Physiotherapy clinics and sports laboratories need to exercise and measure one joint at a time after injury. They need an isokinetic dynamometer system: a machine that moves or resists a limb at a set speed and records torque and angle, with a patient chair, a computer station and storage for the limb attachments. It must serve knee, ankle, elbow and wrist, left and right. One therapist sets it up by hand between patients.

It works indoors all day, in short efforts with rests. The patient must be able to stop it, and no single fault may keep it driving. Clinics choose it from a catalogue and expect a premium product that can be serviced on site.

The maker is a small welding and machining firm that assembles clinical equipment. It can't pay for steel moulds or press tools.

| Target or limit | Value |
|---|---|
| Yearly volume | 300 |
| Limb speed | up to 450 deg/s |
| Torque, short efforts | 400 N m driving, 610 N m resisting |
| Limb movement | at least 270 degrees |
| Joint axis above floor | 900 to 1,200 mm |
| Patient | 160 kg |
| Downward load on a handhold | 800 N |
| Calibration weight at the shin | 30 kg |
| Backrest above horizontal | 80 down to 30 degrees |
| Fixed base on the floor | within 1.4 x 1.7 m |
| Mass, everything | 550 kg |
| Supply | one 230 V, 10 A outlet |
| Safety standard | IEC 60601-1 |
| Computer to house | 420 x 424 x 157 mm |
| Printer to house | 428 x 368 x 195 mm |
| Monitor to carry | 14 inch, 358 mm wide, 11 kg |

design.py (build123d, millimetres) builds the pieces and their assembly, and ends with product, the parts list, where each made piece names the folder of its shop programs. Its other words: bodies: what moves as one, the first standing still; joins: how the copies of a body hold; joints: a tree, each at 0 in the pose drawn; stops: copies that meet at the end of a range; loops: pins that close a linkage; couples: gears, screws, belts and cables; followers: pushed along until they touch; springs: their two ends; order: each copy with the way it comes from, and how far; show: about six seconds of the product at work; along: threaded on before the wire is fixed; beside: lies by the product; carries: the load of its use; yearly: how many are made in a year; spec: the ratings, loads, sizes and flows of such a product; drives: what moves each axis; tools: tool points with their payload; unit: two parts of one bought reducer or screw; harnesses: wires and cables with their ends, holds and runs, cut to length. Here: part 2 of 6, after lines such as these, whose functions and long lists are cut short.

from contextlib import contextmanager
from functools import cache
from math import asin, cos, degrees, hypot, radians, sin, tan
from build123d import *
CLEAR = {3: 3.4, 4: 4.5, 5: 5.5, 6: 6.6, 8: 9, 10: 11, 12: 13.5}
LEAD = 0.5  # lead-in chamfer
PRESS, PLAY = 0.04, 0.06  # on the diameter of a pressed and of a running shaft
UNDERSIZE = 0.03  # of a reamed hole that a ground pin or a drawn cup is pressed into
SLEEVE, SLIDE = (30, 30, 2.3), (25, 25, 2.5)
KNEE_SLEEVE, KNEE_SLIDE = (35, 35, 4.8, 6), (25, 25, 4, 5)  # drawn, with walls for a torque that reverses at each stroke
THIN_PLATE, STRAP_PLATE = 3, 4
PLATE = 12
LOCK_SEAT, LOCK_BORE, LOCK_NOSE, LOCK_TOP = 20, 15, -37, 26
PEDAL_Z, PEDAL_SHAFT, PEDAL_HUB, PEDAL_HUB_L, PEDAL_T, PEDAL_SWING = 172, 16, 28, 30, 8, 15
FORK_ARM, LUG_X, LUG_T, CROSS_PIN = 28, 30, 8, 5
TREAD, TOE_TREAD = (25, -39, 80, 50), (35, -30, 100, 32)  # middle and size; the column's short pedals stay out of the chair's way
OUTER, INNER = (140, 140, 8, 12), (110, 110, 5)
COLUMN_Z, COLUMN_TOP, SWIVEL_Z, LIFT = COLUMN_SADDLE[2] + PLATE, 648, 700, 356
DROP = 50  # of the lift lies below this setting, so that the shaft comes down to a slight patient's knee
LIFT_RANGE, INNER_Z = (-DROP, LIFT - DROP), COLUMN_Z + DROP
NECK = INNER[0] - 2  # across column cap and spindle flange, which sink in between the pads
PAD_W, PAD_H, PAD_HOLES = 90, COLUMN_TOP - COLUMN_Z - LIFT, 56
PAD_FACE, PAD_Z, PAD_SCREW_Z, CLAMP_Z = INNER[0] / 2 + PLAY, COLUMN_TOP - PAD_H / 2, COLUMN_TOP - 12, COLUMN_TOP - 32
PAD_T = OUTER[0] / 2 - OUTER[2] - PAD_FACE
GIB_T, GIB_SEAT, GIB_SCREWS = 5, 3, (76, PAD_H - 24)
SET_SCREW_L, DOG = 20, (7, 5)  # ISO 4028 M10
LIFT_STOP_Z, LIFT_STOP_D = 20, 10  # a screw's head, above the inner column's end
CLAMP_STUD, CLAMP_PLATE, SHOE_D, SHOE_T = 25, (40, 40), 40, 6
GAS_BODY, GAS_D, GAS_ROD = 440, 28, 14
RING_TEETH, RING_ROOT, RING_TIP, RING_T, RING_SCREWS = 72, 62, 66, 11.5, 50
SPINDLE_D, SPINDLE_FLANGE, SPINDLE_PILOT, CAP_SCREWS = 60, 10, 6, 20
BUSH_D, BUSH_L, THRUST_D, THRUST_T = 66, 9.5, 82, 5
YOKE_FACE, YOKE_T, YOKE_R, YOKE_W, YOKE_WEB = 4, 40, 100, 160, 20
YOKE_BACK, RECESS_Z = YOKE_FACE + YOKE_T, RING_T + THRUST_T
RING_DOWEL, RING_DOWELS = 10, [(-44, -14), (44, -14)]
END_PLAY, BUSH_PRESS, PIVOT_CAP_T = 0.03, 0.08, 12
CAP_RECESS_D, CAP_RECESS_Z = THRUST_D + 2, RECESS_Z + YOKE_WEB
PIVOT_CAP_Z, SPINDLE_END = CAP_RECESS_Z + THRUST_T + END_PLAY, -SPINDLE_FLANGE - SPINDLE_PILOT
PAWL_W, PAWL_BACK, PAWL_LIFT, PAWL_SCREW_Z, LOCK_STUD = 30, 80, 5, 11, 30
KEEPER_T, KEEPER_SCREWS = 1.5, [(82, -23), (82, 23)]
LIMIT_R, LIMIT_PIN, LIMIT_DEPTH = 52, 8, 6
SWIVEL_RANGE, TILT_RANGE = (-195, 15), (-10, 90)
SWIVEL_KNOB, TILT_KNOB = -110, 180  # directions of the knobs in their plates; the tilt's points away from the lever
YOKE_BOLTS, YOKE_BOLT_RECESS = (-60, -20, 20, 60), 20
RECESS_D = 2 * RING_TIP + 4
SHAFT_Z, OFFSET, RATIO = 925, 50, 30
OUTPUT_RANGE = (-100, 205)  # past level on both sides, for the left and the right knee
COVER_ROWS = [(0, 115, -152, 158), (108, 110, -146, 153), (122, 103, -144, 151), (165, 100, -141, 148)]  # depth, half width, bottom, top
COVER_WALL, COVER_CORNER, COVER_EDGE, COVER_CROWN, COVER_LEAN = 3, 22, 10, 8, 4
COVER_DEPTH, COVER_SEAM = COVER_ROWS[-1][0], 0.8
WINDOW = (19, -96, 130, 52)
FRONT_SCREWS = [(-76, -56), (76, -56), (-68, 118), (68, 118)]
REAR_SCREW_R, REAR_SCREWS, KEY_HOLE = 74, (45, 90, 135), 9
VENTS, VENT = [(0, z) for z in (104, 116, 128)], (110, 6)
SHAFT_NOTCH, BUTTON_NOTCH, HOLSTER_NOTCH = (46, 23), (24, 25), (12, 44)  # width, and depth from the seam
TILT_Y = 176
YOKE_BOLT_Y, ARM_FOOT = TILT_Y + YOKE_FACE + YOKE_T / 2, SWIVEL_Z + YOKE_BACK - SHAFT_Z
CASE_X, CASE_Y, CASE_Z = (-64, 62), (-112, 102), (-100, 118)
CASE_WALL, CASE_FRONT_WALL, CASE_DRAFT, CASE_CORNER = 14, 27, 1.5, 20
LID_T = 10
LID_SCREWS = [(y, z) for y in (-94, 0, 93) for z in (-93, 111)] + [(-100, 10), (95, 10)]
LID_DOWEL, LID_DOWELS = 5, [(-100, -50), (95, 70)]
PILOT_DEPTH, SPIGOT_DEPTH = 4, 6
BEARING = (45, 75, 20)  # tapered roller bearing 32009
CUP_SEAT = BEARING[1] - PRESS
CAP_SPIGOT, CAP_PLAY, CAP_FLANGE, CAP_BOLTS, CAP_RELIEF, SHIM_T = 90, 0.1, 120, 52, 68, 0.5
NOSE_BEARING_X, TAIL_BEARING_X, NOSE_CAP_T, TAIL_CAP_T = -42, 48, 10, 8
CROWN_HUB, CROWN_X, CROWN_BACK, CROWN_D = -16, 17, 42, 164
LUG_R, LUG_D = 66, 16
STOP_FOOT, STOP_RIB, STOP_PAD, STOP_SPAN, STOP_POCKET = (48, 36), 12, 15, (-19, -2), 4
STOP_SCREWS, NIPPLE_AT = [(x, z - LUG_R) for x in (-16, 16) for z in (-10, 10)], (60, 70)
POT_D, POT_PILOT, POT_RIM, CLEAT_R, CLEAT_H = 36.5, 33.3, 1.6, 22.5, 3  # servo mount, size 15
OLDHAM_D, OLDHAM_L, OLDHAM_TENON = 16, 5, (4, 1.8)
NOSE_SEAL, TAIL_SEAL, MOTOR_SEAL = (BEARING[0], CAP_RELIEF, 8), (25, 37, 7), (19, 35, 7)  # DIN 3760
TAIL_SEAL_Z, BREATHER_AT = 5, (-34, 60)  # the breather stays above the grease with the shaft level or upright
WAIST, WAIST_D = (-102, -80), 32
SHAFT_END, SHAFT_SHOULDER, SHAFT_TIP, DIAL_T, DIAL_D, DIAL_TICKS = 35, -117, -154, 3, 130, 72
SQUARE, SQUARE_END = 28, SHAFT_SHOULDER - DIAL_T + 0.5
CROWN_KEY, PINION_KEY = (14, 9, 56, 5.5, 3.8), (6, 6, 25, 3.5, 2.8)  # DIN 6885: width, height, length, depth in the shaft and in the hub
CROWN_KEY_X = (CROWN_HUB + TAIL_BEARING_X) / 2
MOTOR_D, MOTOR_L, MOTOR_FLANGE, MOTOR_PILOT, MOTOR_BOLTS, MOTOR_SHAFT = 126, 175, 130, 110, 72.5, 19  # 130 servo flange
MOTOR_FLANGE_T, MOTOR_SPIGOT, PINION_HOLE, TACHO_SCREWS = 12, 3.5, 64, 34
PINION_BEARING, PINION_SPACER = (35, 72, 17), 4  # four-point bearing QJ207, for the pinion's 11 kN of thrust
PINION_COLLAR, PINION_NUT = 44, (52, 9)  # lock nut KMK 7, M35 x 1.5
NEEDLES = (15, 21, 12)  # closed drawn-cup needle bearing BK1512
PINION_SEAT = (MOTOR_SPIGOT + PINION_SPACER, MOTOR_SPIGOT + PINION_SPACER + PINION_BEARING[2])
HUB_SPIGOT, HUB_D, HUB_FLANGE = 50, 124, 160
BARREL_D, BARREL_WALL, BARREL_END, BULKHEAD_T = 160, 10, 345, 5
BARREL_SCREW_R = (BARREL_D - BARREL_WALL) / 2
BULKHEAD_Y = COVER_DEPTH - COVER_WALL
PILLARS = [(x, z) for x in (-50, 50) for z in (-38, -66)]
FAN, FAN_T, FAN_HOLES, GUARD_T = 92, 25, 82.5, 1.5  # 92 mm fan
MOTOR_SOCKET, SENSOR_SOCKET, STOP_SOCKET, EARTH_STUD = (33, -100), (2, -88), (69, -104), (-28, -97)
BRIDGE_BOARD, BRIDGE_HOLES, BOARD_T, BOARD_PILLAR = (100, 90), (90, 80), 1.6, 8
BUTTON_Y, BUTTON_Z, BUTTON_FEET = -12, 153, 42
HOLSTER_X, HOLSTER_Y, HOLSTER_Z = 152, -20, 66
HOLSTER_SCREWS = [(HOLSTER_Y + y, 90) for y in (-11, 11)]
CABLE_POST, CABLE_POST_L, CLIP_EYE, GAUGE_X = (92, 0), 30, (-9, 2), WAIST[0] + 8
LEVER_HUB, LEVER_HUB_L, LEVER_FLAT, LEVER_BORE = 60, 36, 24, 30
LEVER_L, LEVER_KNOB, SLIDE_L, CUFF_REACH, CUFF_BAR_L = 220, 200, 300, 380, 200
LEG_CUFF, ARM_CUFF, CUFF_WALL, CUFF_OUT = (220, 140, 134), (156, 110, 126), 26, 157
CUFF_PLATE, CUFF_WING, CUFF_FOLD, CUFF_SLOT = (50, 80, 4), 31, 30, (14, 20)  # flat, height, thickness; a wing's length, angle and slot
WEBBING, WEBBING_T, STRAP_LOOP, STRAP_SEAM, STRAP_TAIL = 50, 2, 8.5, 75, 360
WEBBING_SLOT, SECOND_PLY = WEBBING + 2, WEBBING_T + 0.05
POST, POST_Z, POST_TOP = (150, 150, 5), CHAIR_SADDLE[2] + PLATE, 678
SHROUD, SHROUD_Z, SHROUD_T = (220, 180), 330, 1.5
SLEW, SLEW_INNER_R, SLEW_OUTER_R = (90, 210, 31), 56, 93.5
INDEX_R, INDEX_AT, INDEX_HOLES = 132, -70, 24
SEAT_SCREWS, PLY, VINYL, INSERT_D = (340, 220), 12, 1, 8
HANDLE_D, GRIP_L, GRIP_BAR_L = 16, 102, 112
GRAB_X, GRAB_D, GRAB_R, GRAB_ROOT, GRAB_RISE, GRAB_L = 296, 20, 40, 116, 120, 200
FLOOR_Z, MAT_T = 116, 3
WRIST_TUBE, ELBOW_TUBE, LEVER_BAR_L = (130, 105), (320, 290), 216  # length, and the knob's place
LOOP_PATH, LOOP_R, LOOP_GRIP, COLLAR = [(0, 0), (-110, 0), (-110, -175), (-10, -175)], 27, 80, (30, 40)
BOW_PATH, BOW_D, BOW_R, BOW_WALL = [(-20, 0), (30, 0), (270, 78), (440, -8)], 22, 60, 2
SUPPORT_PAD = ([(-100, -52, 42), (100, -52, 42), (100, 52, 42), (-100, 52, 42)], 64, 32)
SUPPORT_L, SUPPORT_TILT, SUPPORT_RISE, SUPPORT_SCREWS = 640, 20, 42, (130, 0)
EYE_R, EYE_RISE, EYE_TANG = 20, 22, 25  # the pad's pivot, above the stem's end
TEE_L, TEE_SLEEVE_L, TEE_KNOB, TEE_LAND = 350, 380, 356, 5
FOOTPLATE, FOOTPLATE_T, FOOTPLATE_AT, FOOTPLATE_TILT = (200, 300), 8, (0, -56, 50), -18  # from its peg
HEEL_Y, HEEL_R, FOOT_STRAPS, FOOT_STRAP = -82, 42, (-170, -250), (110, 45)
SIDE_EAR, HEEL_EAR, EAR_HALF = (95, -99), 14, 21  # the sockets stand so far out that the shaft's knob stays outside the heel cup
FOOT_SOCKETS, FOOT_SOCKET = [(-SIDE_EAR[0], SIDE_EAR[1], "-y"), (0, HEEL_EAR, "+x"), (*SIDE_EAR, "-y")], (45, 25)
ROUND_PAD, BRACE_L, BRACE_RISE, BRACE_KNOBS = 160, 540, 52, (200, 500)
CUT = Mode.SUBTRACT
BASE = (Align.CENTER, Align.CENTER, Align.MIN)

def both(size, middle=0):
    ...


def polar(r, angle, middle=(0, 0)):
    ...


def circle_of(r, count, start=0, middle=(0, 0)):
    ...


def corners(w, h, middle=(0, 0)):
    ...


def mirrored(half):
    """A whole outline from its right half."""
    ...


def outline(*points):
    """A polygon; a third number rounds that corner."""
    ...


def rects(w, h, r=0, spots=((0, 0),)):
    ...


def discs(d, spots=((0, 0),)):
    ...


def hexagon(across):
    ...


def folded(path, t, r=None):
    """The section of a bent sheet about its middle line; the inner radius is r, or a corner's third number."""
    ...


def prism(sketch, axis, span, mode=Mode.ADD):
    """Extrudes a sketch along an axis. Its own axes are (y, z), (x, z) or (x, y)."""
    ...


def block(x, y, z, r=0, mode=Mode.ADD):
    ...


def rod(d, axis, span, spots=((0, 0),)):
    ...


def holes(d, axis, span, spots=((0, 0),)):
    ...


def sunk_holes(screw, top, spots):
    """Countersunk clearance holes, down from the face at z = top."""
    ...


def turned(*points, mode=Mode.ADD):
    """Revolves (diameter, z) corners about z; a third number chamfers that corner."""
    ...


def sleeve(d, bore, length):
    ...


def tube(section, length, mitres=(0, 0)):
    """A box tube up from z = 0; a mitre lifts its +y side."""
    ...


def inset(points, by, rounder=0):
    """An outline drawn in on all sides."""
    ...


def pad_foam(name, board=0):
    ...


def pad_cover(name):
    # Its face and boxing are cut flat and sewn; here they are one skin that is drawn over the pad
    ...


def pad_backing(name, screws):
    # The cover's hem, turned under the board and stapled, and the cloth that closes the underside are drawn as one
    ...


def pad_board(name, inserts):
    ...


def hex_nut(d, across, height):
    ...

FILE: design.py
def make_outer_column():
    with BuildPart() as column:
        tube(OUTER, COLUMN_TOP - COLUMN_Z)
        for axis in "xy":
            holes(CLEAR[4], axis, (-OUTER[0], 0), corners(PAD_HOLES, 0, (0, PAD_SCREW_Z - COLUMN_Z)))
            holes(10, axis, (0, OUTER[0]), corners(*GIB_SCREWS, (0, PAD_Z - COLUMN_Z)))
        holes(CLEAR[12], "x", (0, OUTER[0]), [(0, CLAMP_Z - COLUMN_Z)])
        holes(CLEAR[12], "y", (0, OUTER[0]), [(0, DROP + LIFT_STOP_Z)])  # the stop screw's way in
    return column.part


def make_inner_column():
    with BuildPart() as column:
        tube(INNER, SWIVEL_Z - SPINDLE_FLANGE - PLATE - INNER_Z)
        holes(6, "y", (0, INNER[0]), [(0, LIFT_STOP_Z)])
    return column.part


def make_upper_pad():
    with BuildPart() as pad:
        block(both(PAD_W), both(PAD_H), (0, PAD_T))
        holes(4, "z", (0, PAD_T), corners(PAD_HOLES, 0, (0, PAD_SCREW_Z - PAD_Z)))
    return pad.part


def make_gib():
    """It hangs on the dog points of four set screws, which set it up to the inner column and so take up the tolerance of both tubes."""
    with BuildPart() as gib:
        block(both(PAD_W), both(PAD_H), (0, GIB_T), 3)
        holes(DOG[0] + 0.2, "z", (GIB_SEAT, GIB_T), corners(*GIB_SCREWS))
        holes(SHOE_D + 0.4, "z", (0, GIB_T), [(0, CLAMP_Z - PAD_Z)])
        block(both(LIFT_STOP_D + 6), both(2 * LIFT_STOP_Z + LIFT_STOP_D, -PAD_H / 2), (0, GIB_T), 4, CUT)
    return gib.part


def make_clamp_plate():
    with BuildPart() as plate:
        prism(rects(*CLAMP_PLATE, 6), "z", (0, PLATE))
        holes(12, "z", (0, PLATE))
    return plate.part


def make_brake_shoe():
    with BuildPart() as shoe:
        turned((0, 0), (SHOE_D, 0, 1), (SHOE_D, SHOE_T), (0, SHOE_T))
    return shoe.part


def make_column_cap():
    """It is butt welded to the inner column, and the seam is ground flush before plating."""
    with BuildPart() as cap:
        block(both(NECK), both(NECK), (-PLATE, 0), 9)
        holes(SPINDLE_D + 0.5, "z", (-PLATE, 0))
        holes(8, "z", (-PLATE, 0), circle_of(RING_SCREWS, 4, 45))
        holes(RING_DOWEL, "z", (-PLATE, 0), RING_DOWELS)
    return cap.part


def make_gas_spring():
    with BuildPart() as cylinder:
        turned((0, 10), (8, 10, LEAD), (8, 0), (GAS_D, 0, 2), (GAS_D, -GAS_BODY, 2), (GAS_ROD + 0.1, -GAS_BODY), (GAS_ROD + 0.1, -10), (0, -10))
    return cylinder.part


def make_gas_spring_rod():
    length = SWIVEL_Z + SPINDLE_END - INNER_Z - 20
    with BuildPart() as piston:
        turned((0, -PLATE - 9), (8, -PLATE - 9, LEAD), (8, 0), (GAS_ROD, 0), (GAS_ROD, length), (0, length))
    return piston.part


def teeth(first, last, grow=0):
    return [polar((RING_ROOT if k % 2 else RING_TIP) + grow, 180 * k / RING_TEETH) for k in range(first, last + 1)]


def make_lock_ring():
    with BuildPart() as ring:
        prism(outline(*teeth(1, 2 * RING_TEETH)), "z", (0, RING_T))
        holes(SPINDLE_D, "z", (0, RING_T))
        holes(LIMIT_PIN, "z", (0, RING_T), [(LIMIT_R, 0)])
        holes(RING_DOWEL, "z", (0, RING_T), RING_DOWELS)
        sunk_holes(8, RING_T, circle_of(RING_SCREWS, 4, 45))
    return ring.part


def make_pawl():
    side = PAWL_W / 2 - 0.15
    with BuildPart() as pawl:
        points = [(*spot, 0.6 * (k % 2)) for k, spot in enumerate(teeth(-4, 4, 0.05))]
        prism(outline(*points, (RING_TIP, side), (PAWL_BACK, side, 5), (PAWL_BACK, -side, 5), (RING_TIP, -side)), "z", (0, PLATE))
    return pawl.part


def make_pawl_keeper():
    with BuildPart() as keeper:
        block((RING_TIP + 3, 91), both(60), (-KEEPER_T, 0), 4)
        holes(CLEAR[3], "z", (-KEEPER_T, 0), KEEPER_SCREWS)
    return keeper.part


def spindle_blank():
    top, journal, flange = PIVOT_CAP_Z - SHIM_T, SPINDLE_D - PLAY, (-SPINDLE_FLANGE, 0)
    with BuildPart() as spindle:
        turned((0, SPINDLE_END), (journal, SPINDLE_END, LEAD), (journal, flange[0]), (2 * RING_ROOT, flange[0], LEAD), (2 * RING_ROOT, 0, LEAD), (journal, 0),
               (journal, top, 1), (0, top))
        holes(8, "z", (top - 16, top), circle_of(CAP_SCREWS, 6))
        holes(8, "z", (SPINDLE_END, SPINDLE_END + 12))
        holes(CLEAR[8], "z", flange, circle_of(RING_SCREWS, 4, 45))
        holes(RING_DOWEL, "z", flange, RING_DOWELS)
    return spindle.part


def make_spindle():
    """Its flange, clamped under the lock ring, takes the bending moment of a test."""
    with BuildPart() as spindle:
        add(spindle_blank())
        block(both(NECK), both(NECK), (SPINDLE_END, PIVOT_CAP_Z), mode=Mode.INTERSECT)
    return spindle.part


def make_pivot_bush():
    # The bores of a pair are sized once more, in line, after they are pressed in; here they are only turned
    seat = BUSH_D + BUSH_PRESS
    with BuildPart() as bush:
        turned((SPINDLE_D, -THRUST_T, LEAD), (THRUST_D, -THRUST_T, LEAD), (THRUST_D, 0), (seat, 0), (seat, BUSH_L, LEAD), (SPINDLE_D, BUSH_L, LEAD))
    return bush.part


def make_pivot_shim():
    """Picked by thickness, so that the cap is screwed hard down and the yoke still turns by hand."""
    with BuildPart() as shim:
        rod(SPINDLE_D - 2, "z", (-SHIM_T, 0))
        holes(CLEAR[8], "z", (-SHIM_T, 0), circle_of(CAP_SCREWS, 6))
    return shim.part


def make_pivot_cap():
    with BuildPart() as cap:
        turned((0, 0), (THRUST_D, 0, LEAD), (THRUST_D, PIVOT_CAP_T, 3), (0, PIVOT_CAP_T))
        sunk_holes(8, PIVOT_CAP_T, circle_of(CAP_SCREWS, 6))
    return cap.part


def yoke_outline(tail):
    with BuildSketch() as sketch:
        Circle(YOKE_R)
        with Locations((0, tail / 2)):
            Rectangle(YOKE_W, abs(tail))
        fillet([v for v in sketch.vertices() if abs(abs(v.X) - YOKE_W / 2) < 1e-3 and abs(v.Y) < YOKE_R], 60)
    return sketch.sketch


def limit_groove(sweep, pin=LIMIT_PIN):
    """The groove is 1 wider than the limit pin, which meets its ends."""
    spare = 0.5 / radians(LIMIT_R)
    with BuildSketch() as sketch:
        with BuildLine(mode=Mode.PRIVATE):
            arc = CenterArc((0, 0), LIMIT_R, sweep[0] + spare, sweep[1] - sweep[0] - 2 * spare)
        SlotArc(arc, pin + 1)
    return sketch.sketch


def pawl_guide():
    return rects(40, PAWL_W, 4.5, [(PAWL_BACK + PAWL_LIFT - 20, 0)])


def yoke_plate(tail, knob, sweep):
    """The features that both plates of the yoke have: recesses for ring and cap, bush seat, pawl guide and limit groove."""
    turn = Rot(0, 0, knob)
    prism(yoke_outline(tail), "z", (YOKE_FACE, YOKE_BACK))
    holes(RECESS_D, "z", (YOKE_FACE, RECESS_Z))
    holes(BUSH_D, "z", (YOKE_FACE, YOKE_BACK))
    holes(CAP_RECESS_D, "z", (CAP_RECESS_Z, YOKE_BACK))
    prism(turn * pawl_guide(), "z", (YOKE_FACE, RECESS_Z), CUT)
    prism(turn * discs(3, KEEPER_SCREWS), "z", (YOKE_FACE, YOKE_FACE + 8), CUT)
    prism(limit_groove(sweep), "z", (RECESS_Z, RECESS_Z + LIMIT_DEPTH), CUT)
    with Locations(turn * Pos(PAWL_BACK, 0, PAWL_SCREW_Z) * Rot(0, 90, 0)):
        Cylinder(4, YOKE_R - PAWL_BACK, align=BASE, mode=CUT)


def make_yoke_base():
    bolts = [(x, YOKE_BOLT_Y) for x in YOKE_BOLTS]
    with BuildPart() as base:
        yoke_plate(TILT_Y + YOKE_BACK, SWIVEL_KNOB, (-SWIVEL_RANGE[1], -SWIVEL_RANGE[0]))
        holes(CLEAR[12], "z", (YOKE_FACE, YOKE_BACK), bolts)
        holes(YOKE_BOLT_RECESS, "z", (YOKE_FACE, RECESS_Z), bolts)
    return base.part


def make_yoke_arm():
    with BuildPart() as arm:
        yoke_plate(ARM_FOOT, TILT_KNOB, TILT_RANGE)
        holes(KEY_HOLE, "z", (YOKE_FACE, YOKE_BACK), circle_of(REAR_SCREW_R, 4, 45))  # tilting brings each screw of the rear covers behind one of these
        holes(12, "y", (ARM_FOOT, ARM_FOOT + 26), [(x, YOKE_FACE + YOKE_T / 2) for x in YOKE_BOLTS])
    return arm.part


# ---------------------------------------------------------------- power head


@cache
def case_room(past=0):
    """The cast hollow of the gear case, drafted from its open side."""
    y, z = (CASE_Y[0] + CASE_FRONT_WALL, CASE_Y[1] - CASE_WALL), (CASE_Z[0] + CASE_WALL, CASE_Z[1] - CASE_WALL)
    with BuildPart() as room:
        for x in (CASE_X[0] + CASE_WALL, CASE_X[1] + past):
            lean = (CASE_X[1] - x) * tan(radians(CASE_DRAFT))
            with BuildSketch(Plane.YZ.offset(x)):
                with Locations((sum(y) / 2, sum(z) / 2)):
                    RectangleRounded(y[1] - y[0] - 2 * lean, z[1] - z[0] - 2 * lean, CASE_CORNER - lean)
        loft(ruled=True)
        fillet(room.faces().sort_by(Axis.X)[0].edges(), 6)
    return room.part


def make_gear_case():
    (left, right), (front, rear), (bottom, top) = CASE_X, CASE_Y, CASE_Z
    motor = (0, OFFSET)
    with BuildPart() as case:
        block(CASE_X, CASE_Y, CASE_Z)
        add(case_room(), mode=CUT)
        holes(CAP_SPIGOT, "x", (left, 0))
        holes(6, "x", (left, 0), circle_of(CAP_BOLTS, 6))
        holes(5, "x", (left, left + 12), [CABLE_POST])
        holes(6, "x", (right - 14, right), LID_SCREWS)
        holes(LID_DOWEL, "x", (right - 12, right), LID_DOWELS)
        holes(MOTOR_PILOT, "y", (front, front + PILOT_DEPTH), [motor])
        holes(PINION_BEARING[1], "y", (front, front + PINION_SEAT[1]), [motor])
        holes(PINION_HOLE, "y", (front, 0), [motor])
        holes(NEEDLES[1] - UNDERSIZE, "y", (0, rear), [motor])
        holes(8, "y", (front, front + 15), circle_of(MOTOR_BOLTS, 4, 45, motor))
        holes(5, "y", (front, front + 12), PILLARS)
        holes(HUB_SPIGOT, "y", (rear - SPIGOT_DEPTH, rear))
        holes(8, "y", (0, rear), circle_of(RING_SCREWS, 4, 45))
        holes(RING_DOWEL, "y", (rear - 10, rear), RING_DOWELS)
        holes(3, "z", (bottom, bottom + 8), corners(*BRIDGE_HOLES))
        holes(4, "z", (top - 8, top), corners(0, 2 * BUTTON_FEET, (0, BUTTON_Y)))
        holes(8, "z", (OFFSET, top), [BREATHER_AT])
    return case.part


def stop_foot(play=0):
    return rects(STOP_FOOT[0] + play, STOP_FOOT[1] + play, 6 + play / 2, [(0, -LUG_R)])


def make_case_lid():
    with BuildPart() as lid:
        block(CASE_Y, CASE_Z, (0, LID_T), 3)
        holes(CAP_SPIGOT, "z", (0, LID_T))
        holes(6, "z", (0, LID_T), [*circle_of(CAP_BOLTS, 6), NIPPLE_AT])
        holes(CLEAR[6], "z", (0, LID_T), LID_SCREWS)
        holes(LID_DOWEL, "z", (0, LID_T), LID_DOWELS)
        prism(stop_foot(CAP_PLAY), "z", (0, STOP_POCKET), CUT)
        sunk_holes(6, LID_T, STOP_SCREWS)
        holes(4, "z", (0, LID_T), HOLSTER_SCREWS)
    return lid.part


def make_grease_nipple():
    with BuildPart() as nipple:
        turned((0, -5.5), (6, -5.5, LEAD), (6, 3), (4.5, 5), (6.5, 7.5), (4, 10), (0, 10))
        prism(hexagon(7), "z", (0, 3))
    return nipple.part


def make_breather():
    """It lets out warm air, and grease if the case is overfilled."""
    with BuildPart() as valve:
        turned((3, -8), (8, -8, LEAD), (8, 7), (11, 7), (11, 14, 1), (0, 14), (0, 6), (3, 6))
        prism(hexagon(12), "z", (0, 5))
        holes(3, "z", (0, 5))
    return valve.part


def make_stop_block():
    """Its foot is let into the lid, so that the pocket takes the blow and the screws only hold it down."""
    with BuildPart() as stop:
        prism(stop_foot(), "z", (STOP_SPAN[1], STOP_POCKET))
        block(both(STOP_RIB), both(STOP_FOOT[1], -LUG_R), STOP_SPAN)
        holes(6, "z", (STOP_SPAN[1], STOP_POCKET), STOP_SCREWS)
    return stop.part


def make_stop_pad():
    with BuildPart() as pad:
        block(both(STOP_PAD), both(STOP_FOOT[1], -LUG_R), STOP_SPAN)
    return pad.part


def make_nose_cap():
    depth = NOSE_BEARING_X - CASE_X[0]
    with BuildPart() as cap:
        turned((CAP_RELIEF, NOSE_CAP_T, 1), (CAP_FLANGE, NOSE_CAP_T, 1), (CAP_FLANGE, SHIM_T), (CAP_SPIGOT - CAP_PLAY, SHIM_T), (CAP_SPIGOT - CAP_PLAY, -depth, 1),
               (CUP_SEAT, -depth, 1), (CUP_SEAT, BEARING[2] - depth), (CAP_RELIEF, BEARING[2] - depth))
        holes(CLEAR[6], "z", (0, NOSE_CAP_T), circle_of(CAP_BOLTS, 6))
    return cap.part


def make_tail_cap():
    depth, pilot, floor = CASE_X[1] + LID_T - TAIL_BEARING_X, POT_PILOT + PLAY, TAIL_SEAL_Z - TAIL_SEAL[2]
    with BuildPart() as cap:
        turned((pilot, TAIL_CAP_T, 0.3), (CAP_FLANGE, TAIL_CAP_T, 1), (CAP_FLANGE, SHIM_T), (CAP_SPIGOT - CAP_PLAY, SHIM_T), (CAP_SPIGOT - CAP_PLAY, -depth, 1),
               (CUP_SEAT, -depth, 1), (CUP_SEAT, BEARING[2] - depth), (CAP_RELIEF, BEARING[2] - depth), (CAP_RELIEF, floor),
               (TAIL_SEAL[1], floor, LEAD), (TAIL_SEAL[1], TAIL_SEAL_Z), (pilot, TAIL_SEAL_Z))
        holes(3, "z", (TAIL_CAP_T - 6, TAIL_CAP_T), circle_of(CLEAT_R, 3))
        holes(CLEAR[6], "z", (0, TAIL_CAP_T), circle_of(CAP_BOLTS, 6))
    return cap.part


def make_cap_shim():
    """Picked by thickness: the sum of the two sets the bearings' preload, their difference the backlash."""
    with BuildPart() as shim:
        rod(CAP_FLANGE, "z", (0, SHIM_T))
        holes(CAP_SPIGOT + 0.5, "z", (0, SHIM_T))
        holes(CLEAR[6], "z", (0, SHIM_T), circle_of(CAP_BOLTS, 6))
    return shim.part


def make_bearing_cone():
    with BuildPart() as cone:
        turned((BEARING[0], 0, 1), (66, 0), (60, BEARING[2] - 1), (BEARING[0], BEARING[2] - 1, 1))
    return cone.part


def make_bearing_cup():
    with BuildPart() as cup:
        turned((65, 4), (BEARING[1], 4, LEAD), (BEARING[1], BEARING[2], 1), (60, BEARING[2]))
    return cup.part


def lip_seal(bore, d, w):
    """Its open side, toward -z, faces the grease."""
    with BuildPart() as seal:
        turned((bore, 0), (d, 0), (d, -w, LEAD), (d - 4, -w), (d - 4, -2), (bore + 4, -2), (bore + 4, 2 - w), (bore, 2 - w))
    return seal.part


def make_shaft_seal():
    return lip_seal(*NOSE_SEAL)


def make_tail_seal():
    return lip_seal(*TAIL_SEAL)


def make_motor_seal():
    return lip_seal(*MOTOR_SEAL)


def make_output_shaft():
    """Along z, which is the head's x. The tail seal runs on a hollow stub, in which the sensor's coupling lies dry."""
    seat, end, tail, stub = BEARING[0] + 0.02, SHAFT_END - PRESS, TAIL_BEARING_X + BEARING[2], CASE_X[1] + LID_T + TAIL_SEAL_Z
    with BuildPart() as shaft:
        turned((0, SHAFT_TIP), (end, SHAFT_TIP, 1), (end, SHAFT_SHOULDER), (42, SHAFT_SHOULDER, LEAD), (42, WAIST[0] - 10), (WAIST_D, WAIST[0]),
               (WAIST_D, WAIST[1] - 6), (seat, WAIST[1] + 5), (seat, NOSE_BEARING_X), (54, NOSE_BEARING_X, LEAD), (54, CROWN_HUB, LEAD), (seat, CROWN_HUB),
               (seat, tail, 1), (TAIL_SEAL[0], tail), (TAIL_SEAL[0], stub, 1), (OLDHAM_D + 2, stub, LEAD), (OLDHAM_D + 2, tail), (0, tail))
        holes(10, "z", (SHAFT_TIP, SHAFT_TIP + 22))
        holes(OLDHAM_D, "z", (tail - OLDHAM_L, tail))
        w, _, length, depth, _ = CROWN_KEY
        prism(rects(w, length, w / 2, [(0, CROWN_KEY_X)]), "y", (BEARING[0] / 2 - depth, BEARING[0]), CUT)
        for spot in circle_of((SQUARE - PLAY + SHAFT_END) / 2, 4):  # the square drive takes an attachment in four positions
            prism(rects(SHAFT_END, SHAFT_END, 0, [spot]), "z", (SHAFT_TIP, SQUARE_END), CUT)
    return shaft.part


def keyway(size, d, span):
    block(both(size[0]), (0, d / 2 + size[4]), span, mode=CUT)


LUG_AT = polar(LUG_R, 90 + sum(OUTPUT_RANGE) / 2)


def make_crown_wheel():
    with BuildPart() as wheel:
        turned((BEARING[0], CROWN_HUB, 1), (70, CROWN_HUB, 1), (70, 27), (116, 27), (116, CROWN_X), (CROWN_D, CROWN_X, 1), (CROWN_D, CROWN_BACK, 1), (57, CROWN_BACK),
               (57, TAIL_BEARING_X), (BEARING[0], TAIL_BEARING_X, 1))
        keyway(CROWN_KEY, BEARING[0], (CROWN_HUB, TAIL_BEARING_X))
        holes(LUG_D, "z", (CROWN_BACK - 15, CROWN_BACK), [LUG_AT])
    return wheel.part


def make_pinion():
    """It runs in its own two bearings; the motor's shaft slides into its keyed bore. The thrust bearing goes on over the teeth, and a lock nut clamps it to the collar."""
    (low, high), d = PINION_SEAT, PINION_BEARING[0]
    bore, seat, journal, mouth, tip = MOTOR_SHAFT + PRESS, d + 0.01, NEEDLES[0] - 0.02, MOTOR_SPIGOT + 0.5, CASE_Y[1] - CASE_Y[0] - 2
    with BuildPart() as pinion:
        turned((bore, mouth, LEAD), (PINION_COLLAR, mouth, LEAD), (PINION_COLLAR, low), (seat, low), (seat, high - 1), (d, high - 1), (d, 34),
               (33, 36), (33, 70), (28, 84), (24, 88), (24, tip - 16, 1), (journal, tip - 16), (journal, tip, 1), (0, tip), (0, 42), (bore, 42))
        keyway(PINION_KEY, MOTOR_SHAFT, (mouth, 42))
    return pinion.part


def four_point_ring(d, side):
    """The inner (-1) or outer (1) ring of the pinion's bearing."""
    race, w = (PINION_BEARING[0] + PINION_BEARING[1]) / 2 + side * PRESS / 2, PINION_BEARING[2]
    land = race + 6 * side
    with BuildPart() as ring:
        turned((d, 0, LEAD), (land, 0), (land, 4), (race - 3, 4), (race + 3, w / 2), (race - 3, w - 4), (land, w - 4), (land, w), (d, w, LEAD))
    return ring.part


def make_pinion_inner_ring():
    return four_point_ring(PINION_BEARING[0], -1)


def make_pinion_outer_ring():
    return four_point_ring(PINION_BEARING[1], 1)


def make_pinion_spacer():
    """The motor's spigot holds the bearing's outer ring through it. Picked by thickness."""
    with BuildPart() as spacer:
        rod(PINION_BEARING[1] - 0.4, "z", (0, PINION_SPACER))
        holes(PINION_HOLE - 4, "z", (0, PINION_SPACER))
    return spacer.part


def make_needle_bearing():
    bore, d, w = NEEDLES
    with BuildPart() as cup:
        turned((bore, -w, LEAD), (d, -w, LEAD), (d, 0, LEAD), (0, 0), (0, -1), (bore, -1))
    return cup.part


def make_motor():
    with BuildPart() as motor:
        block(both(MOTOR_FLANGE), both(MOTOR_FLANGE), (-MOTOR_FLANGE_T, 0), 12)
        turned((0, MOTOR_SPIGOT), (MOTOR_PILOT - PRESS, MOTOR_SPIGOT, LEAD), (MOTOR_PILOT - PRESS, 0), (MOTOR_D, 0), (MOTOR_D, -MOTOR_L, 4), (0, -MOTOR_L))
        block(both(56), (-MOTOR_D / 2 - 8, -50), (-38, -16))  # lead outlet
        turned((0, 4), (MOTOR_SHAFT + 0.1, 4), (MOTOR_SHAFT + 0.1, -20), (82, -20), (82, 20 - MOTOR_L), (12.1, 20 - MOTOR_L), (12.1, -MOTOR_L), (0, -MOTOR_L), mode=CUT)
        holes(MOTOR_SEAL[1], "z", (MOTOR_SPIGOT - MOTOR_SEAL[2], MOTOR_SPIGOT))
        holes(CLEAR[8], "z", (-MOTOR_FLANGE_T, 0), circle_of(MOTOR_BOLTS, 4, 45))
        holes(4, "z", (-MOTOR_L, 10 - MOTOR_L), circle_of(TACHO_SCREWS, 2))
    return motor.part


def make_armature():
    with BuildPart() as rotor:
        turned((0, 40), (MOTOR_SHAFT, 40, LEAD), (MOTOR_SHAFT, -20.1), (80, -20.1, 6), (80, -125, 6), (50, -125), (50, 20.1 - MOTOR_L),
               (12, 20.1 - MOTOR_L), (12, -MOTOR_L - 18, LEAD), (0, -MOTOR_L - 18))
        prism(rects(PINION_KEY[0], PINION_KEY[2], 3, [(0, 23)]), "y", (MOTOR_SHAFT / 2 - PINION_KEY[3], MOTOR_SHAFT), CUT)
    return rotor.part


def make_tachometer():
    with BuildPart() as tacho:
        turned((12.2, 0), (78, 0), (78, 3), (56, 3), (56, 22, 2), (0, 22), (0, 19), (12.2, 19))
        holes(CLEAR[4], "z", (0, 3), circle_of(TACHO_SCREWS, 2))
    return tacho.part


def make_angle_sensor():
    """With its cleats slack it turns on its pilot, and is set to mid-track at mid-travel."""
    with BuildPart() as pot:
        turned((6.1, -POT_RIM), (POT_PILOT, -POT_RIM, 0.3), (POT_PILOT, 0), (POT_D, 0), (POT_D, POT_RIM), (33, POT_RIM), (33, 3.6), (POT_D, 3.6), (POT_D, 20, 1),
               (0, 20), (0, 10), (6.1, 10))
    return pot.part


def make_angle_sensor_shaft():
    with BuildPart() as shaft:
        turned((0, -7), (6, -7, LEAD), (6, 9.9), (0, 9.9))
    return shaft.part


def make_sensor_cleat():
    with BuildPart() as cleat:
        turned((CLEAR[3], 0), (8, 0), (8, POT_RIM), (11, POT_RIM), (11, CLEAT_H), (CLEAR[3], CLEAT_H))
    return cleat.part


def make_coupling_hub():
    with BuildPart() as hub:
        rod(OLDHAM_D - 1, "z", (0, OLDHAM_TENON[1]))
        block(both(OLDHAM_TENON[0]), both(OLDHAM_D), (0, OLDHAM_TENON[1]), mode=Mode.INTERSECT)
        turned((0, -OLDHAM_L), (OLDHAM_D - PRESS, -OLDHAM_L, LEAD), (OLDHAM_D - PRESS, 0), (0, 0))
        holes(6 + PRESS, "z", both(2 * OLDHAM_L))
    return hub.part


def make_coupling_disc():
    w, depth = OLDHAM_TENON
    with BuildPart() as disc:
        rod(OLDHAM_D - 1, "z", (0, OLDHAM_L))
        block(both(w), both(OLDHAM_D), (0, depth), mode=CUT)
        block(both(OLDHAM_D), both(w), (OLDHAM_L - depth, OLDHAM_L), mode=CUT)
    return disc.part


def make_strain_gauge():
    """Half of the bridge. The two halves lie opposite each other, so that torque adds up, and side force and bending cancel."""
    with BuildPart() as gauge:
        block(both(14), (10, WAIST_D / 2 + 2), both(12, GAUGE_X))
        holes(WAIST_D, "z", WAIST)
    return gauge.part


def dial_ticks():
    """Each tick's angle, and its inner and outer radius."""
    return [(360 * k / DIAL_TICKS, DIAL_D / 2 - (8 if k % 3 else 14), DIAL_D / 2 - 2) for k in range(DIAL_TICKS)]


def make_dial():
    with BuildPart() as dial:
        rod(DIAL_D, "z", (0, DIAL_T))
        holes(SHAFT_END + 0.1, "z", (0, DIAL_T))
        with BuildSketch(Plane.XY.offset(DIAL_T)):
            for angle, inner, outer in dial_ticks():
                with Locations(polar((inner + outer) / 2, angle)):
                    Rectangle(outer - inner, 0.2, rotation=angle)
        extrude(amount=-0.3, mode=CUT)
    return dial.part


def make_trunnion_hub():
    length, flange = TILT_Y - SPINDLE_FLANGE - CASE_Y[1], BULKHEAD_Y - CASE_Y[1]
    with BuildPart() as hub:
        turned((36, -5), (HUB_SPIGOT - PRESS, -5, LEAD), (HUB_SPIGOT - PRESS, 0), (HUB_D, 0, 1), (HUB_D, flange - 8), (HUB_FLANGE, flange - 8, LEAD), (HUB_FLANGE, flange, LEAD),
               (HUB_D, flange), (HUB_D, length, 1), (SPINDLE_D, length, LEAD), (SPINDLE_D, length - 8), (36, length - 8))
        holes(CLEAR[8], "z", (0, length), circle_of(RING_SCREWS, 4, 45))
        holes(4, "z", (0, length), rear_screws(1) + rear_screws(-1))
        for span in ((0, 12), (length - 12, length)):
            holes(RING_DOWEL, "z", span, RING_DOWELS)
        with Locations(*[aim((x, y, z), way) for x, y in RING_DOWELS for z, way in ((12, "+z"), (length - 12, "-z"))]):
            Cone(RING_DOWEL / 2, 0.5, 2.7, align=(Align.CENTER, Align.CENTER, Align.MIN), mode=CUT)  # drill points
    return hub.part


def make_bulkhead():
    """Its +z faces the front."""
    with BuildPart() as plate:
        block(both(170), (-128, 131), (-BULKHEAD_T, 0), 26)
        holes(BARREL_D - 2 * BARREL_WALL, "z", (-BULKHEAD_T, 0), [(0, OFFSET)])
        holes(CLEAR[4], "z", (-BULKHEAD_T, 0), circle_of(BARREL_SCREW_R, 4, 45, (0, OFFSET)))
        holes(4, "z", (-BULKHEAD_T, 0), FRONT_SCREWS)
        sunk_holes(5, 0, PILLARS)
        for d, spot in ((20, MOTOR_SOCKET), (16, SENSOR_SOCKET), (12, STOP_SOCKET), (6, EARTH_STUD)):
            holes(d + 0.3, "z", (-BULKHEAD_T, 0), [spot])
    return plate.part


def make_barrel():
    length = BARREL_END - BULKHEAD_T - BULKHEAD_Y
    with BuildPart() as barrel:
        rod(BARREL_D, "z", (0, length))
        holes(BARREL_D - 2 * BARREL_WALL, "z", (0, length))
        holes(4, "z", (0, 10), circle_of(BARREL_SCREW_R, 4, 45))
        holes(4, "z", (length - 10, length), circle_of(BARREL_SCREW_R, 8))
    return barrel.part


def make_end_ring():
    with BuildPart() as ring:
        rod(BARREL_D, "z", (0, BULKHEAD_T))
        holes(96, "z", (0, BULKHEAD_T))
        holes(CLEAR[4], "z", (0, BULKHEAD_T), circle_of(BARREL_SCREW_R, 8) + corners(FAN_HOLES, FAN_HOLES))
    return ring.part


def grille():
    """Ring slots between four diagonal spokes."""
    with BuildSketch() as sketch:
        for r in range(44, 10, -6):
            Circle(r)
            Circle(r - 4, mode=CUT)
        for angle in (45, -45):
            Rectangle(FAN, 4, rotation=angle, mode=CUT)
    return sketch.sketch


def make_fan_guard():
    with BuildPart() as guard:
        block(both(FAN + 6), both(FAN + 6), (0, GUARD_T), 8)
        prism(grille(), "z", (0, GUARD_T), CUT)
        holes(CLEAR[4], "z", (0, GUARD_T), corners(FAN_HOLES, FAN_HOLES))
    return guard.part


def make_fan():
    with BuildPart() as fan:
        block(both(FAN), both(FAN), (-FAN_T, 0), 5)
        holes(FAN - 4, "z", (-FAN_T, 0))
        rod(34, "z", (-FAN_T, -2))
        block(both(FAN - 2), both(4), (-FAN_T, 3 - FAN_T))
        with Locations(*[Rot(0, 0, 360 * k / 7) * Pos(28, 0, -11) * Rot(35, 0, 0) for k in range(7)]):
            Box(27, 20, 1.2)
        holes(4, "z", (-FAN_T, 0), corners(FAN_HOLES, FAN_HOLES))
    return fan.part


def cover_section(half, bottom, top, under):
    """A face that narrows upward to a crowned top."""
    half, bottom, top = half - under, bottom + under, top - under
    shoulder = (half - COVER_LEAN, top - COVER_CROWN)
    with BuildSketch() as sketch:
        with BuildLine():
            Polyline((-shoulder[0], shoulder[1]), (-half, bottom), (half, bottom), shoulder)
            ThreePointArc(shoulder, (0, top), (-shoulder[0], shoulder[1]))
        make_face()
        fillet(sketch.vertices().group_by(Axis.Y)[-1], COVER_CORNER - under)
        fillet(sketch.vertices().group_by(Axis.Y)[0], COVER_CORNER + 1.4 * (half + under - COVER_ROWS[-1][1]) + 8 - under)
    return sketch.sketch

@cache
def cover_body(under=0, pinch=0):
    """Half of the head's skin, from the seam up along z. pinch draws its rim in."""
    with BuildPart() as body:
        loft([Pos(0, 0, depth - under * (1 if depth == COVER_DEPTH else 0.35 * bool(depth))) * cover_section(*sizes, under + pinch * (not depth)) for depth, *sizes in COVER_ROWS], ruled=True)
        fillet(body.faces().sort_by(Axis.Z)[-1].edges(), COVER_EDGE - under)
    return body.part


def cover_notches(shaft_side):
    """Where the shaft passes the seam, and stop button and holster the front cover: x, y and depth."""
    half, top = COVER_ROWS[0][1], COVER_ROWS[0][3]
    notches = [(both(24, shaft_side * (half - 3)), both(SHAFT_NOTCH[0]), SHAFT_NOTCH[1])]
    if shaft_side < 0:
        notches += [(both(BUTTON_NOTCH[0]), both(20, top - 2), BUTTON_NOTCH[1]), (both(24, half - 3), both(HOLSTER_NOTCH[0], HOLSTER_Z), HOLSTER_NOTCH[1])]
    return notches


def cover_shell(shaft_side):
    add(cover_body())
    add(cover_body(COVER_WALL), mode=CUT)
    split(bisect_by=Plane.XY.offset(COVER_SEAM / 2))
    for x, y, depth in cover_notches(shaft_side):
        block(x, y, (0, depth), mode=CUT)


def make_front_cover():
    face = (BULKHEAD_Y - 1, COVER_DEPTH)
    with BuildPart() as cover:
        cover_shell(-1)
        holes(BARREL_D + 2, "z", face, [(0, OFFSET)])
        prism(rects(*WINDOW[2:], 8, [WINDOW[:2]]), "z", face, CUT)
        holes(CLEAR[4], "z", face, FRONT_SCREWS)
    return cover.part


def rear_screws(side):
    return [polar(REAR_SCREW_R, side * angle) for angle in REAR_SCREWS]


def rear_cover(side):
    """The upper (1) or lower (-1) half. They part at the trunnion and come off with the head in its yoke, the lower with the shaft tilted upright."""
    face = (BULKHEAD_Y - 1, COVER_DEPTH)
    with BuildPart() as cover:
        cover_shell(1)
        holes(HUB_D + 2, "z", face)
        prism(rects(*VENT, 3, VENTS), "z", face, CUT)
        holes(CLEAR[4], "z", face, rear_screws(side))
        split(bisect_by=Plane((0, side * COVER_SEAM / 2, 0), z_dir=(0, side, 0)))
    return cover.part


def make_upper_rear_cover():
    return rear_cover(1)


def make_lower_rear_cover():
    return rear_cover(-1)


def make_button_bracket():
    top, mid = BUTTON_Z - CASE_Z[1], THIN_PLATE / 2
    with BuildPart() as bracket:
        prism(folded(mirrored([(BUTTON_FEET + 10, mid), (24, mid), (24, top - mid)]), THIN_PLATE), "x", both(36))
        holes(16.2, "z", (0, top))
        holes(CLEAR[4], "z", (0, THIN_PLATE), corners(0, 2 * BUTTON_FEET))
    return bracket.part


def make_stop_button():
    with BuildPart() as button:
        turned((0, -24), (14, -24), (14, -8), (16, -8), (16, 0), (22, 0), (22, 12), (36, 12), (37, 18), (32, 24), (18, 28), (0, 29))
    return button.part


def make_holster():
    x = CASE_X[1] + LID_T + 1.5
    with BuildPart() as holster:
        prism(folded([(x, 100), (x, HOLSTER_Z), (HOLSTER_X + 20, HOLSTER_Z)], THIN_PLATE), "y", both(40, HOLSTER_Y))
        fillet(holster.edges().filter_by(Axis.Z).group_by(Axis.X)[-1], 12)
        holes(30, "z", both(THIN_PLATE, HOLSTER_Z), [(HOLSTER_X, HOLSTER_Y)])
        block((HOLSTER_X, HOLSTER_X + 20), both(14, HOLSTER_Y), both(THIN_PLATE, HOLSTER_Z), mode=CUT)
        holes(CLEAR[4], "x", both(THIN_PLATE, x), HOLSTER_SCREWS)
    return holster.part


def make_hand_stop():
    with BuildPart() as grip:
        turned((0, -95), (10, -95), (12, -55), (22, -42), (29.6, -6), (29.6, 0), (35, 0), (35, 26, 2), (16, 26), (16, 30, 1), (0, 30))
    return grip.part


def panel_socket(thread):
    with BuildPart() as socket:
        turned((0, -14), (thread, -14), (thread, 0), (thread + 6, 0), (thread + 6, 3), (thread + 1, 3), (thread + 1, 16, LEAD), (0, 16))
    return socket.part


def socket_nut(thread):
    return hex_nut(thread, thread + 4, 4)


def angled_plug(thread):
    """Its cable leaves toward -y, from (0, -55, 32)."""
    with BuildPart() as plug:
        turned((thread + 1, 4), (thread + 7, 4, 1), (thread + 7, 20, 1), (thread + 4, 20), (thread + 4, 44, 4), (0, 44), (0, 16), (thread + 1, 16))
        rod(thread + 1, "y", (-40, 0), [(0, 32)])
        rod(max(thread - 3, 13), "y", (-55, -40), [(0, 32)])
    return plug.part


def make_motor_socket():
    return panel_socket(20)


def make_sensor_socket():
    return panel_socket(16)


def make_signal_socket():
    return panel_socket(12)


def make_motor_socket_nut():
    return socket_nut(20)


def make_sensor_socket_nut():
    return socket_nut(16)


def make_signal_socket_nut():
    return socket_nut(12)


def make_stop_button_nut():
    return socket_nut(16)


def make_earth_stud_nut():
    return socket_nut(6)


def make_motor_plug():
    return angled_plug(20)


def make_sensor_plug():
    return angled_plug(16)


def make_signal_plug():
    return angled_plug(12)


def make_earth_stud():
    with BuildPart() as stud:
        turned((0, -18), (6, -18, LEAD), (6, 0), (20, 0), (20, 8, 1), (14, 8), (14, 3), (6, 3), (6, 14, 1), (0, 14))
    return stud.part


# ---------------------------------------------------------------- attachments


def make_lever_hub():
    with BuildPart() as hub:
        turned((LEVER_BORE, 0, 1), (LEVER_HUB, 0, 1), (LEVER_HUB, LEVER_HUB_L, 1), (LEVER_BORE, LEVER_HUB_L, 1))
        block(both(LEVER_HUB), (-LEVER_HUB, -LEVER_FLAT), (0, LEVER_HUB_L), mode=CUT)
        block(both(SQUARE), both(SQUARE), (0, LEVER_HUB_L), 2, CUT)
    return hub.part


def clamp_tube(length, *knobs, mitres=(0, 0), section=SLEEVE):
    with BuildPart() as outer:
        tube(section, length, mitres)
        holes(CLEAR[8], "y", (0, section[0]), [(0, z) for z in knobs])
    return outer.part


def plain_tube(section, length, mitres=(0, 0)):
    with BuildPart() as bar:
        tube(section, length, mitres)
    return bar.part


def make_lever_tube():
    return clamp_tube(LEVER_L, LEVER_KNOB, section=KNEE_SLEEVE)


def make_wrist_tube():
    return clamp_tube(*WRIST_TUBE)


def make_elbow_tube():
    return clamp_tube(*ELBOW_TUBE)


def make_slide_tube():
    return plain_tube(KNEE_SLIDE, SLIDE_L)


def make_cuff_bar():
    return plain_tube(KNEE_SLIDE, CUFF_BAR_L)


def make_lever_bar():
    return plain_tube(KNEE_SLIDE, LEVER_BAR_L)


def on_wing(along, off=0):
    """A point so far along the cuff plate's right wing from its bend, and so far outside its hollow face. The flat's hollow face is y = 0."""
    return polar(off, 90 - CUFF_FOLD, polar(along, -CUFF_FOLD, (CUFF_PLATE[0] / 2, 0)))


def make_cuff_plate():
    """A trough that backs the pad when the limb pushes. The strap is reeved through its slots, and takes the pull."""
    flat, h, t = CUFF_PLATE
    near, far = CUFF_SLOT
    slot = [on_wing(near, -1), on_wing(far, -1), on_wing(far, t + 1), on_wing(near, t + 1)]
    with BuildPart() as plate:
        prism(folded(mirrored([on_wing(CUFF_WING, t / 2), ((flat + t * tan(radians(CUFF_FOLD / 2))) / 2, t / 2)]), t), "z", both(h))
        for side in (-1, 1):
            prism(outline(*[(side * x, y) for x, y in slot]), "z", both(WEBBING_SLOT), CUT)
            for z in both(h):
                x, y = on_wing(CUFF_WING, t / 2)
                fillet(plate.edges().sort_by_distance((side * x, y, z))[0], 6)
    return plate.part


def cuff_corners(size, off=0):
    """The side and the front corner of a cuff's right half, so far outside the pad."""
    w, d, _ = size
    x = w / 2 + off
    return [(x, (off - (x - CUFF_PLATE[0] / 2) * sin(radians(CUFF_FOLD))) / cos(radians(CUFF_FOLD)), 0.28 * d + off), (x, -d - off, 0.4 * d + off)]


def cuff(size):
    """A pad that wraps about z, lies in the cuff plate and opens at -y."""
    _, d, h = size
    points = mirrored([*cuff_corners(size)[::-1], (CUFF_PLATE[0] / 2, 0, CUFF_WALL + 4)])
    with BuildPart() as wrap:
        prism(inset(points, 0), "z", both(h))
        fillet(wrap.edges().filter_by(Plane.XY), CUFF_WALL - 4)
        prism(inset(points, CUFF_WALL), "z", both(h), CUT)
        block(both(8), (-d, -d / 2), both(h), mode=CUT)
    return wrap.part


def cuff_strap(size):
    """Each end goes round a bar of the cuff plate and back on itself. One is sewn down; the other is cinched, closes by hook-and-loop tape, and is drawn out for the limb."""
    first = WEBBING_T / 2
    second, over, slot = first + SECOND_PLY, STRAP_LOOP - first, CUFF_SLOT[1] - WEBBING_T
    inner, outer = ([(x, y, r - first) for x, y, r in cuff_corners(size, off)] for off in (first, second))
    loop = [on_wing(*spot) for spot in ((CUFF_WING + 9, second), (CUFF_WING + 1, over), (slot, over), (slot, -first), (CUFF_WING + 1, -first), (CUFF_WING + 9, first))]
    with BuildPart() as strap:
        prism(folded(mirrored([(10, outer[1][1]), *outer[::-1], *loop, *inner]), WEBBING_T), "z", both(WEBBING))
    return strap.part


def make_leg_cuff():
    return cuff(LEG_CUFF)


def make_arm_cuff():
    return cuff(ARM_CUFF)


def make_leg_cuff_strap():
    return cuff_strap(LEG_CUFF)


def make_arm_cuff_strap():
    return cuff_strap(ARM_CUFF)


def bent_bar(path, d, r, wall=0):
    with BuildPart() as bar:
        with BuildLine() as line:
            FilletPolyline(*path, radius=r)
        with BuildSketch(Plane(Vector(*path[0]), z_dir=Vector(*path[1]) - Vector(*path[0]))):
            Circle(d / 2)
            if wall:
                Circle(d / 2 - wall, mode=CUT)
        sweep(path=line.wire())
    return bar.part


def make_wrist_loop():
    return bent_bar(LOOP_PATH, HANDLE_D, LOOP_R)


def make_lifting_bow():
    return bent_bar(BOW_PATH, BOW_D, BOW_R, BOW_WALL)


def make_grip_bar():
    with BuildPart() as bar:
        rod(HANDLE_D, "z", (0, GRIP_BAR_L))
    return bar.part


def hand_grip(bar):
    with BuildPart() as grip:
        turned((0, -GRIP_L), (28, -GRIP_L, 2), (26, 10 - GRIP_L), (30, -GRIP_L / 2), (27, 4, 3), (0, 4))
        holes(bar - 0.4, "z", (-GRIP_L, 0))
    return grip.part


def make_hand_grip():
    return hand_grip(HANDLE_D)


def make_grab_grip():
    return hand_grip(GRAB_D)


def make_loop_grip():
    with BuildPart() as grip:
        sleeve(30, HANDLE_D - 0.4, LOOP_GRIP)
    return grip.part


def make_hand_collar():
    """It is clamped on a grip bar beside the hand, which then can't slip off."""
    d, length = COLLAR
    with BuildPart() as collar:
        sleeve(d, HANDLE_D + 0.5, length)
        holes(8, "y", (0, d), [(0, length / 2)])
    return collar.part


def make_footplate():
    """The ankle lever's bar passes through a socket and the window under it, so that the sole lies along the shaft, 70 to 230 from its axis.
    A side socket puts the axis across the ankle, for flexion; the heel socket puts it along the foot, for inversion."""
    w, length = FOOTPLATE
    span, window = (0, FOOTPLATE_T), SLIDE[0] + 0.6
    side, (low, high) = SIDE_EAR[0] + EAR_HALF, both(2 * EAR_HALF, SIDE_EAR[1])
    with BuildPart() as plate:
        prism(outline(*mirrored([(w / 2, -length, 5), (w / 2, low - 16, 10), (side, low, 6), (side, high, 6), (w / 2, high + 16, 10), (w / 2, 0, 30),
                                 (2 * EAR_HALF, 0, 10), (EAR_HALF, HEEL_EAR + EAR_HALF, 6)])), "z", span)
        prism(rects(window, window, 3, [spot[:2] for spot in FOOT_SOCKETS]), "z", span, CUT)
        prism(rects(8, WEBBING_SLOT + 2, 2, [(x, y) for x in both(FOOT_STRAP[0]) for y in FOOT_STRAPS]), "z", span, CUT)
    return plate.part


def make_foot_socket():
    return clamp_tube(*FOOT_SOCKET)


def make_heel_cup():
    with BuildPart() as cup:
        rod(2 * (HEEL_R + THIN_PLATE), "z", (0, 40))
        holes(2 * HEEL_R, "z", (0, 40))
        block(both(4 * HEEL_R), (-2 * HEEL_R, 0), (0, 40), mode=CUT)
        prism(rects(THIN_PLATE, 20, 0, corners(2 * HEEL_R + THIN_PLATE, 0, (0, -10))), "z", (0, 40))
    return cup.part


def make_foot_strap():
    """It passes under the footplate, and closes over the instep by hook-and-loop tape."""
    x, top, under = FOOT_STRAP[0] / 2, FOOT_STRAP[1], -WEBBING_T / 2
    lap = top + SECOND_PLY
    path = [(STRAP_SEAM / 2, lap), (-x, lap), (-x, under, WEBBING_T), (x, under, WEBBING_T), (x, top), (-STRAP_SEAM / 2, top)]
    with BuildPart() as strap:
        prism(folded(path, WEBBING_T, 14), "y", both(WEBBING))
    return strap.part


def make_footplate_mat():
    r = HEEL_R - 2
    with BuildPart() as mat:
        prism(outline(*mirrored([(r, 5 - FOOTPLATE[1], 5), (r, HEEL_Y)])), "z", (0, MAT_T))
        rod(2 * r, "z", (0, MAT_T), [(0, HEEL_Y)])
    return mat.part


def make_tee_bar():
    return plain_tube(SLIDE, TEE_L)


def make_tee_stem():
    """It crosses the tee bar's side and hangs down from it, open at both ends. The limb support slides through, with its pad 870 to 1160 above the floor."""
    return clamp_tube(TEE_SLEEVE_L, TEE_KNOB)


def make_support_stem():
    return plain_tube(SLIDE, SUPPORT_L)


def make_stem_eye():
    """Its tang stands in the stem. The clamp lever draws the pad's lug against it, at any tilt to 90 degrees each way."""
    tang = SLIDE[0] / 2 - SLIDE[2] - 0.3
    with BuildPart() as eye:
        prism(outline(*mirrored([(tang, -EYE_RISE - EYE_TANG, 3), (tang, -EYE_RISE), (EYE_R, -EYE_RISE, 3), (EYE_R, 0)])), "z", (-PLATE, 0))
        rod(2 * EYE_R, "z", (-PLATE, 0))
        holes(12, "z", (-PLATE, 0))
    return eye.part


def make_support_lug():
    with BuildPart() as lug:
        block(both(2 * EYE_R), (0, SUPPORT_RISE - WEBBING_T - THIN_PLATE), (0, LUG_T))
        rod(2 * EYE_R, "z", (0, LUG_T))
        holes(12.5, "z", (0, LUG_T))
    return lug.part


def make_support_plate():
    with BuildPart() as plate:
        prism(rects(170, 90, 25), "z", (-THIN_PLATE, 0))
        holes(CLEAR[6], "z", (-THIN_PLATE, 0), corners(*SUPPORT_SCREWS))
    return plate.part


def make_support_board():
    return pad_board("support", corners(*SUPPORT_SCREWS))


def make_support_backing():
    return pad_backing("support", corners(*SUPPORT_SCREWS))


def make_support_foam():
    return pad_foam("support", PLY)


def make_support_cover():
    return pad_cover("support")


def make_support_strap():
    """Its middle is screwed down between plate and board. Both ends are free and close by hook-and-loop tape: here they lap right over the pad, round a calf by 170."""
    inner, top, under = SUPPORT_PAD[0][1][0] + WEBBING_T / 2, VINYL + SUPPORT_PAD[1] + WEBBING_T / 2, -WEBBING_T / 2
    outer, r = inner + SECOND_PLY, SUPPORT_PAD[2]
    path = [(-inner, PLY), (-inner, top, r), (inner, top, r), (inner, under, WEBBING_T), (-outer, under, WEBBING_T),
            (-outer, top + SECOND_PLY), (-outer / 2, top + SECOND_PLY), (outer, top + 14), (outer, PLY)]
    with BuildPart() as strap:
        prism(folded(path, WEBBING_T, r + SECOND_PLY), "y", both(WEBBING))
        holes(CLEAR[6], "z", (-WEBBING_T, 0), corners(*SUPPORT_SCREWS))
    return strap.part


def make_round_plate():
    with BuildPart() as plate:
        rod(ROUND_PAD - 10, "z", (0, THIN_PLATE))
    return plate.part


def make_round_pad():
    with BuildPart() as pad:
        Cone(ROUND_PAD / 2, ROUND_PAD / 2 - 1, 30, align=BASE)
        fillet(pad.edges().sort_by(Axis.Z)[-1], 16)
    return pad.part


def make_brace():
    return clamp_tube(BRACE_L, *BRACE_KNOBS, mitres=(BRACE_RISE / 2, 0))


def make_brace_arm():
    return plain_tube(SLEEVE, 200, (BRACE_RISE / 2, 0))


# ---------------------------------------------------------------- chair


def make_chair_post():
    """The seat has one height, and the head is raised or lowered to the joint."""
    return plain_tube(POST, POST_TOP - POST_Z)


def make_post_shroud():
    x, y = (SHROUD[0] - SHROUD_T) / 2, (SHROUD[1] - SHROUD_T) / 2
    with BuildPart() as shroud:
        prism(folded(mirrored([(x, 0), (x, -y)]), SHROUD_T, 6), "z", (SHROUD_Z, POST_TOP))
    return shroud.part


def make_post_step():
    with BuildPart() as step:
        prism(outline(*mirrored([(TREAD[3] / 2, 0), (TREAD[3] / 2, TREAD[2], 6)])), "z", (0, PEDAL_T))
    return step.part


def make_post_plate():
    with BuildPart() as plate:
        block(both(236), (-148, 112), (0, PLATE), 30)
        holes(80, "z", (0, PLATE))
        holes(8, "z", (0, PLATE), circle_of(SLEW_OUTER_R, 6))
        holes(LOCK_SEAT, "z", (0, PLATE), [polar(INDEX_R, INDEX_AT)])
    return plate.part


def make_turntable_outer_ring():
    with BuildPart() as ring:
        turned((150, 0), (SLEW[1], 0, 1), (SLEW[1], SLEW[2] - 3, 1), (150, SLEW[2] - 3), (150, 20), (158, 16), (150, 12))
        holes(CLEAR[8], "z", (0, SLEW[2]), circle_of(SLEW_OUTER_R, 6))
        holes(14, "z", (19, SLEW[2]), circle_of(SLEW_OUTER_R, 6))
    return ring.part


def make_turntable_inner_ring():
    with BuildPart() as ring:
        turned((SLEW[0], 3, 1), (149.9, 3), (149.9, 12), (157.9, 16), (149.9, 20), (149.9, SLEW[2]), (SLEW[0], SLEW[2], 1))
        holes(8, "z", (3, SLEW[2]), circle_of(SLEW_INNER_R, 6))
    return ring.part
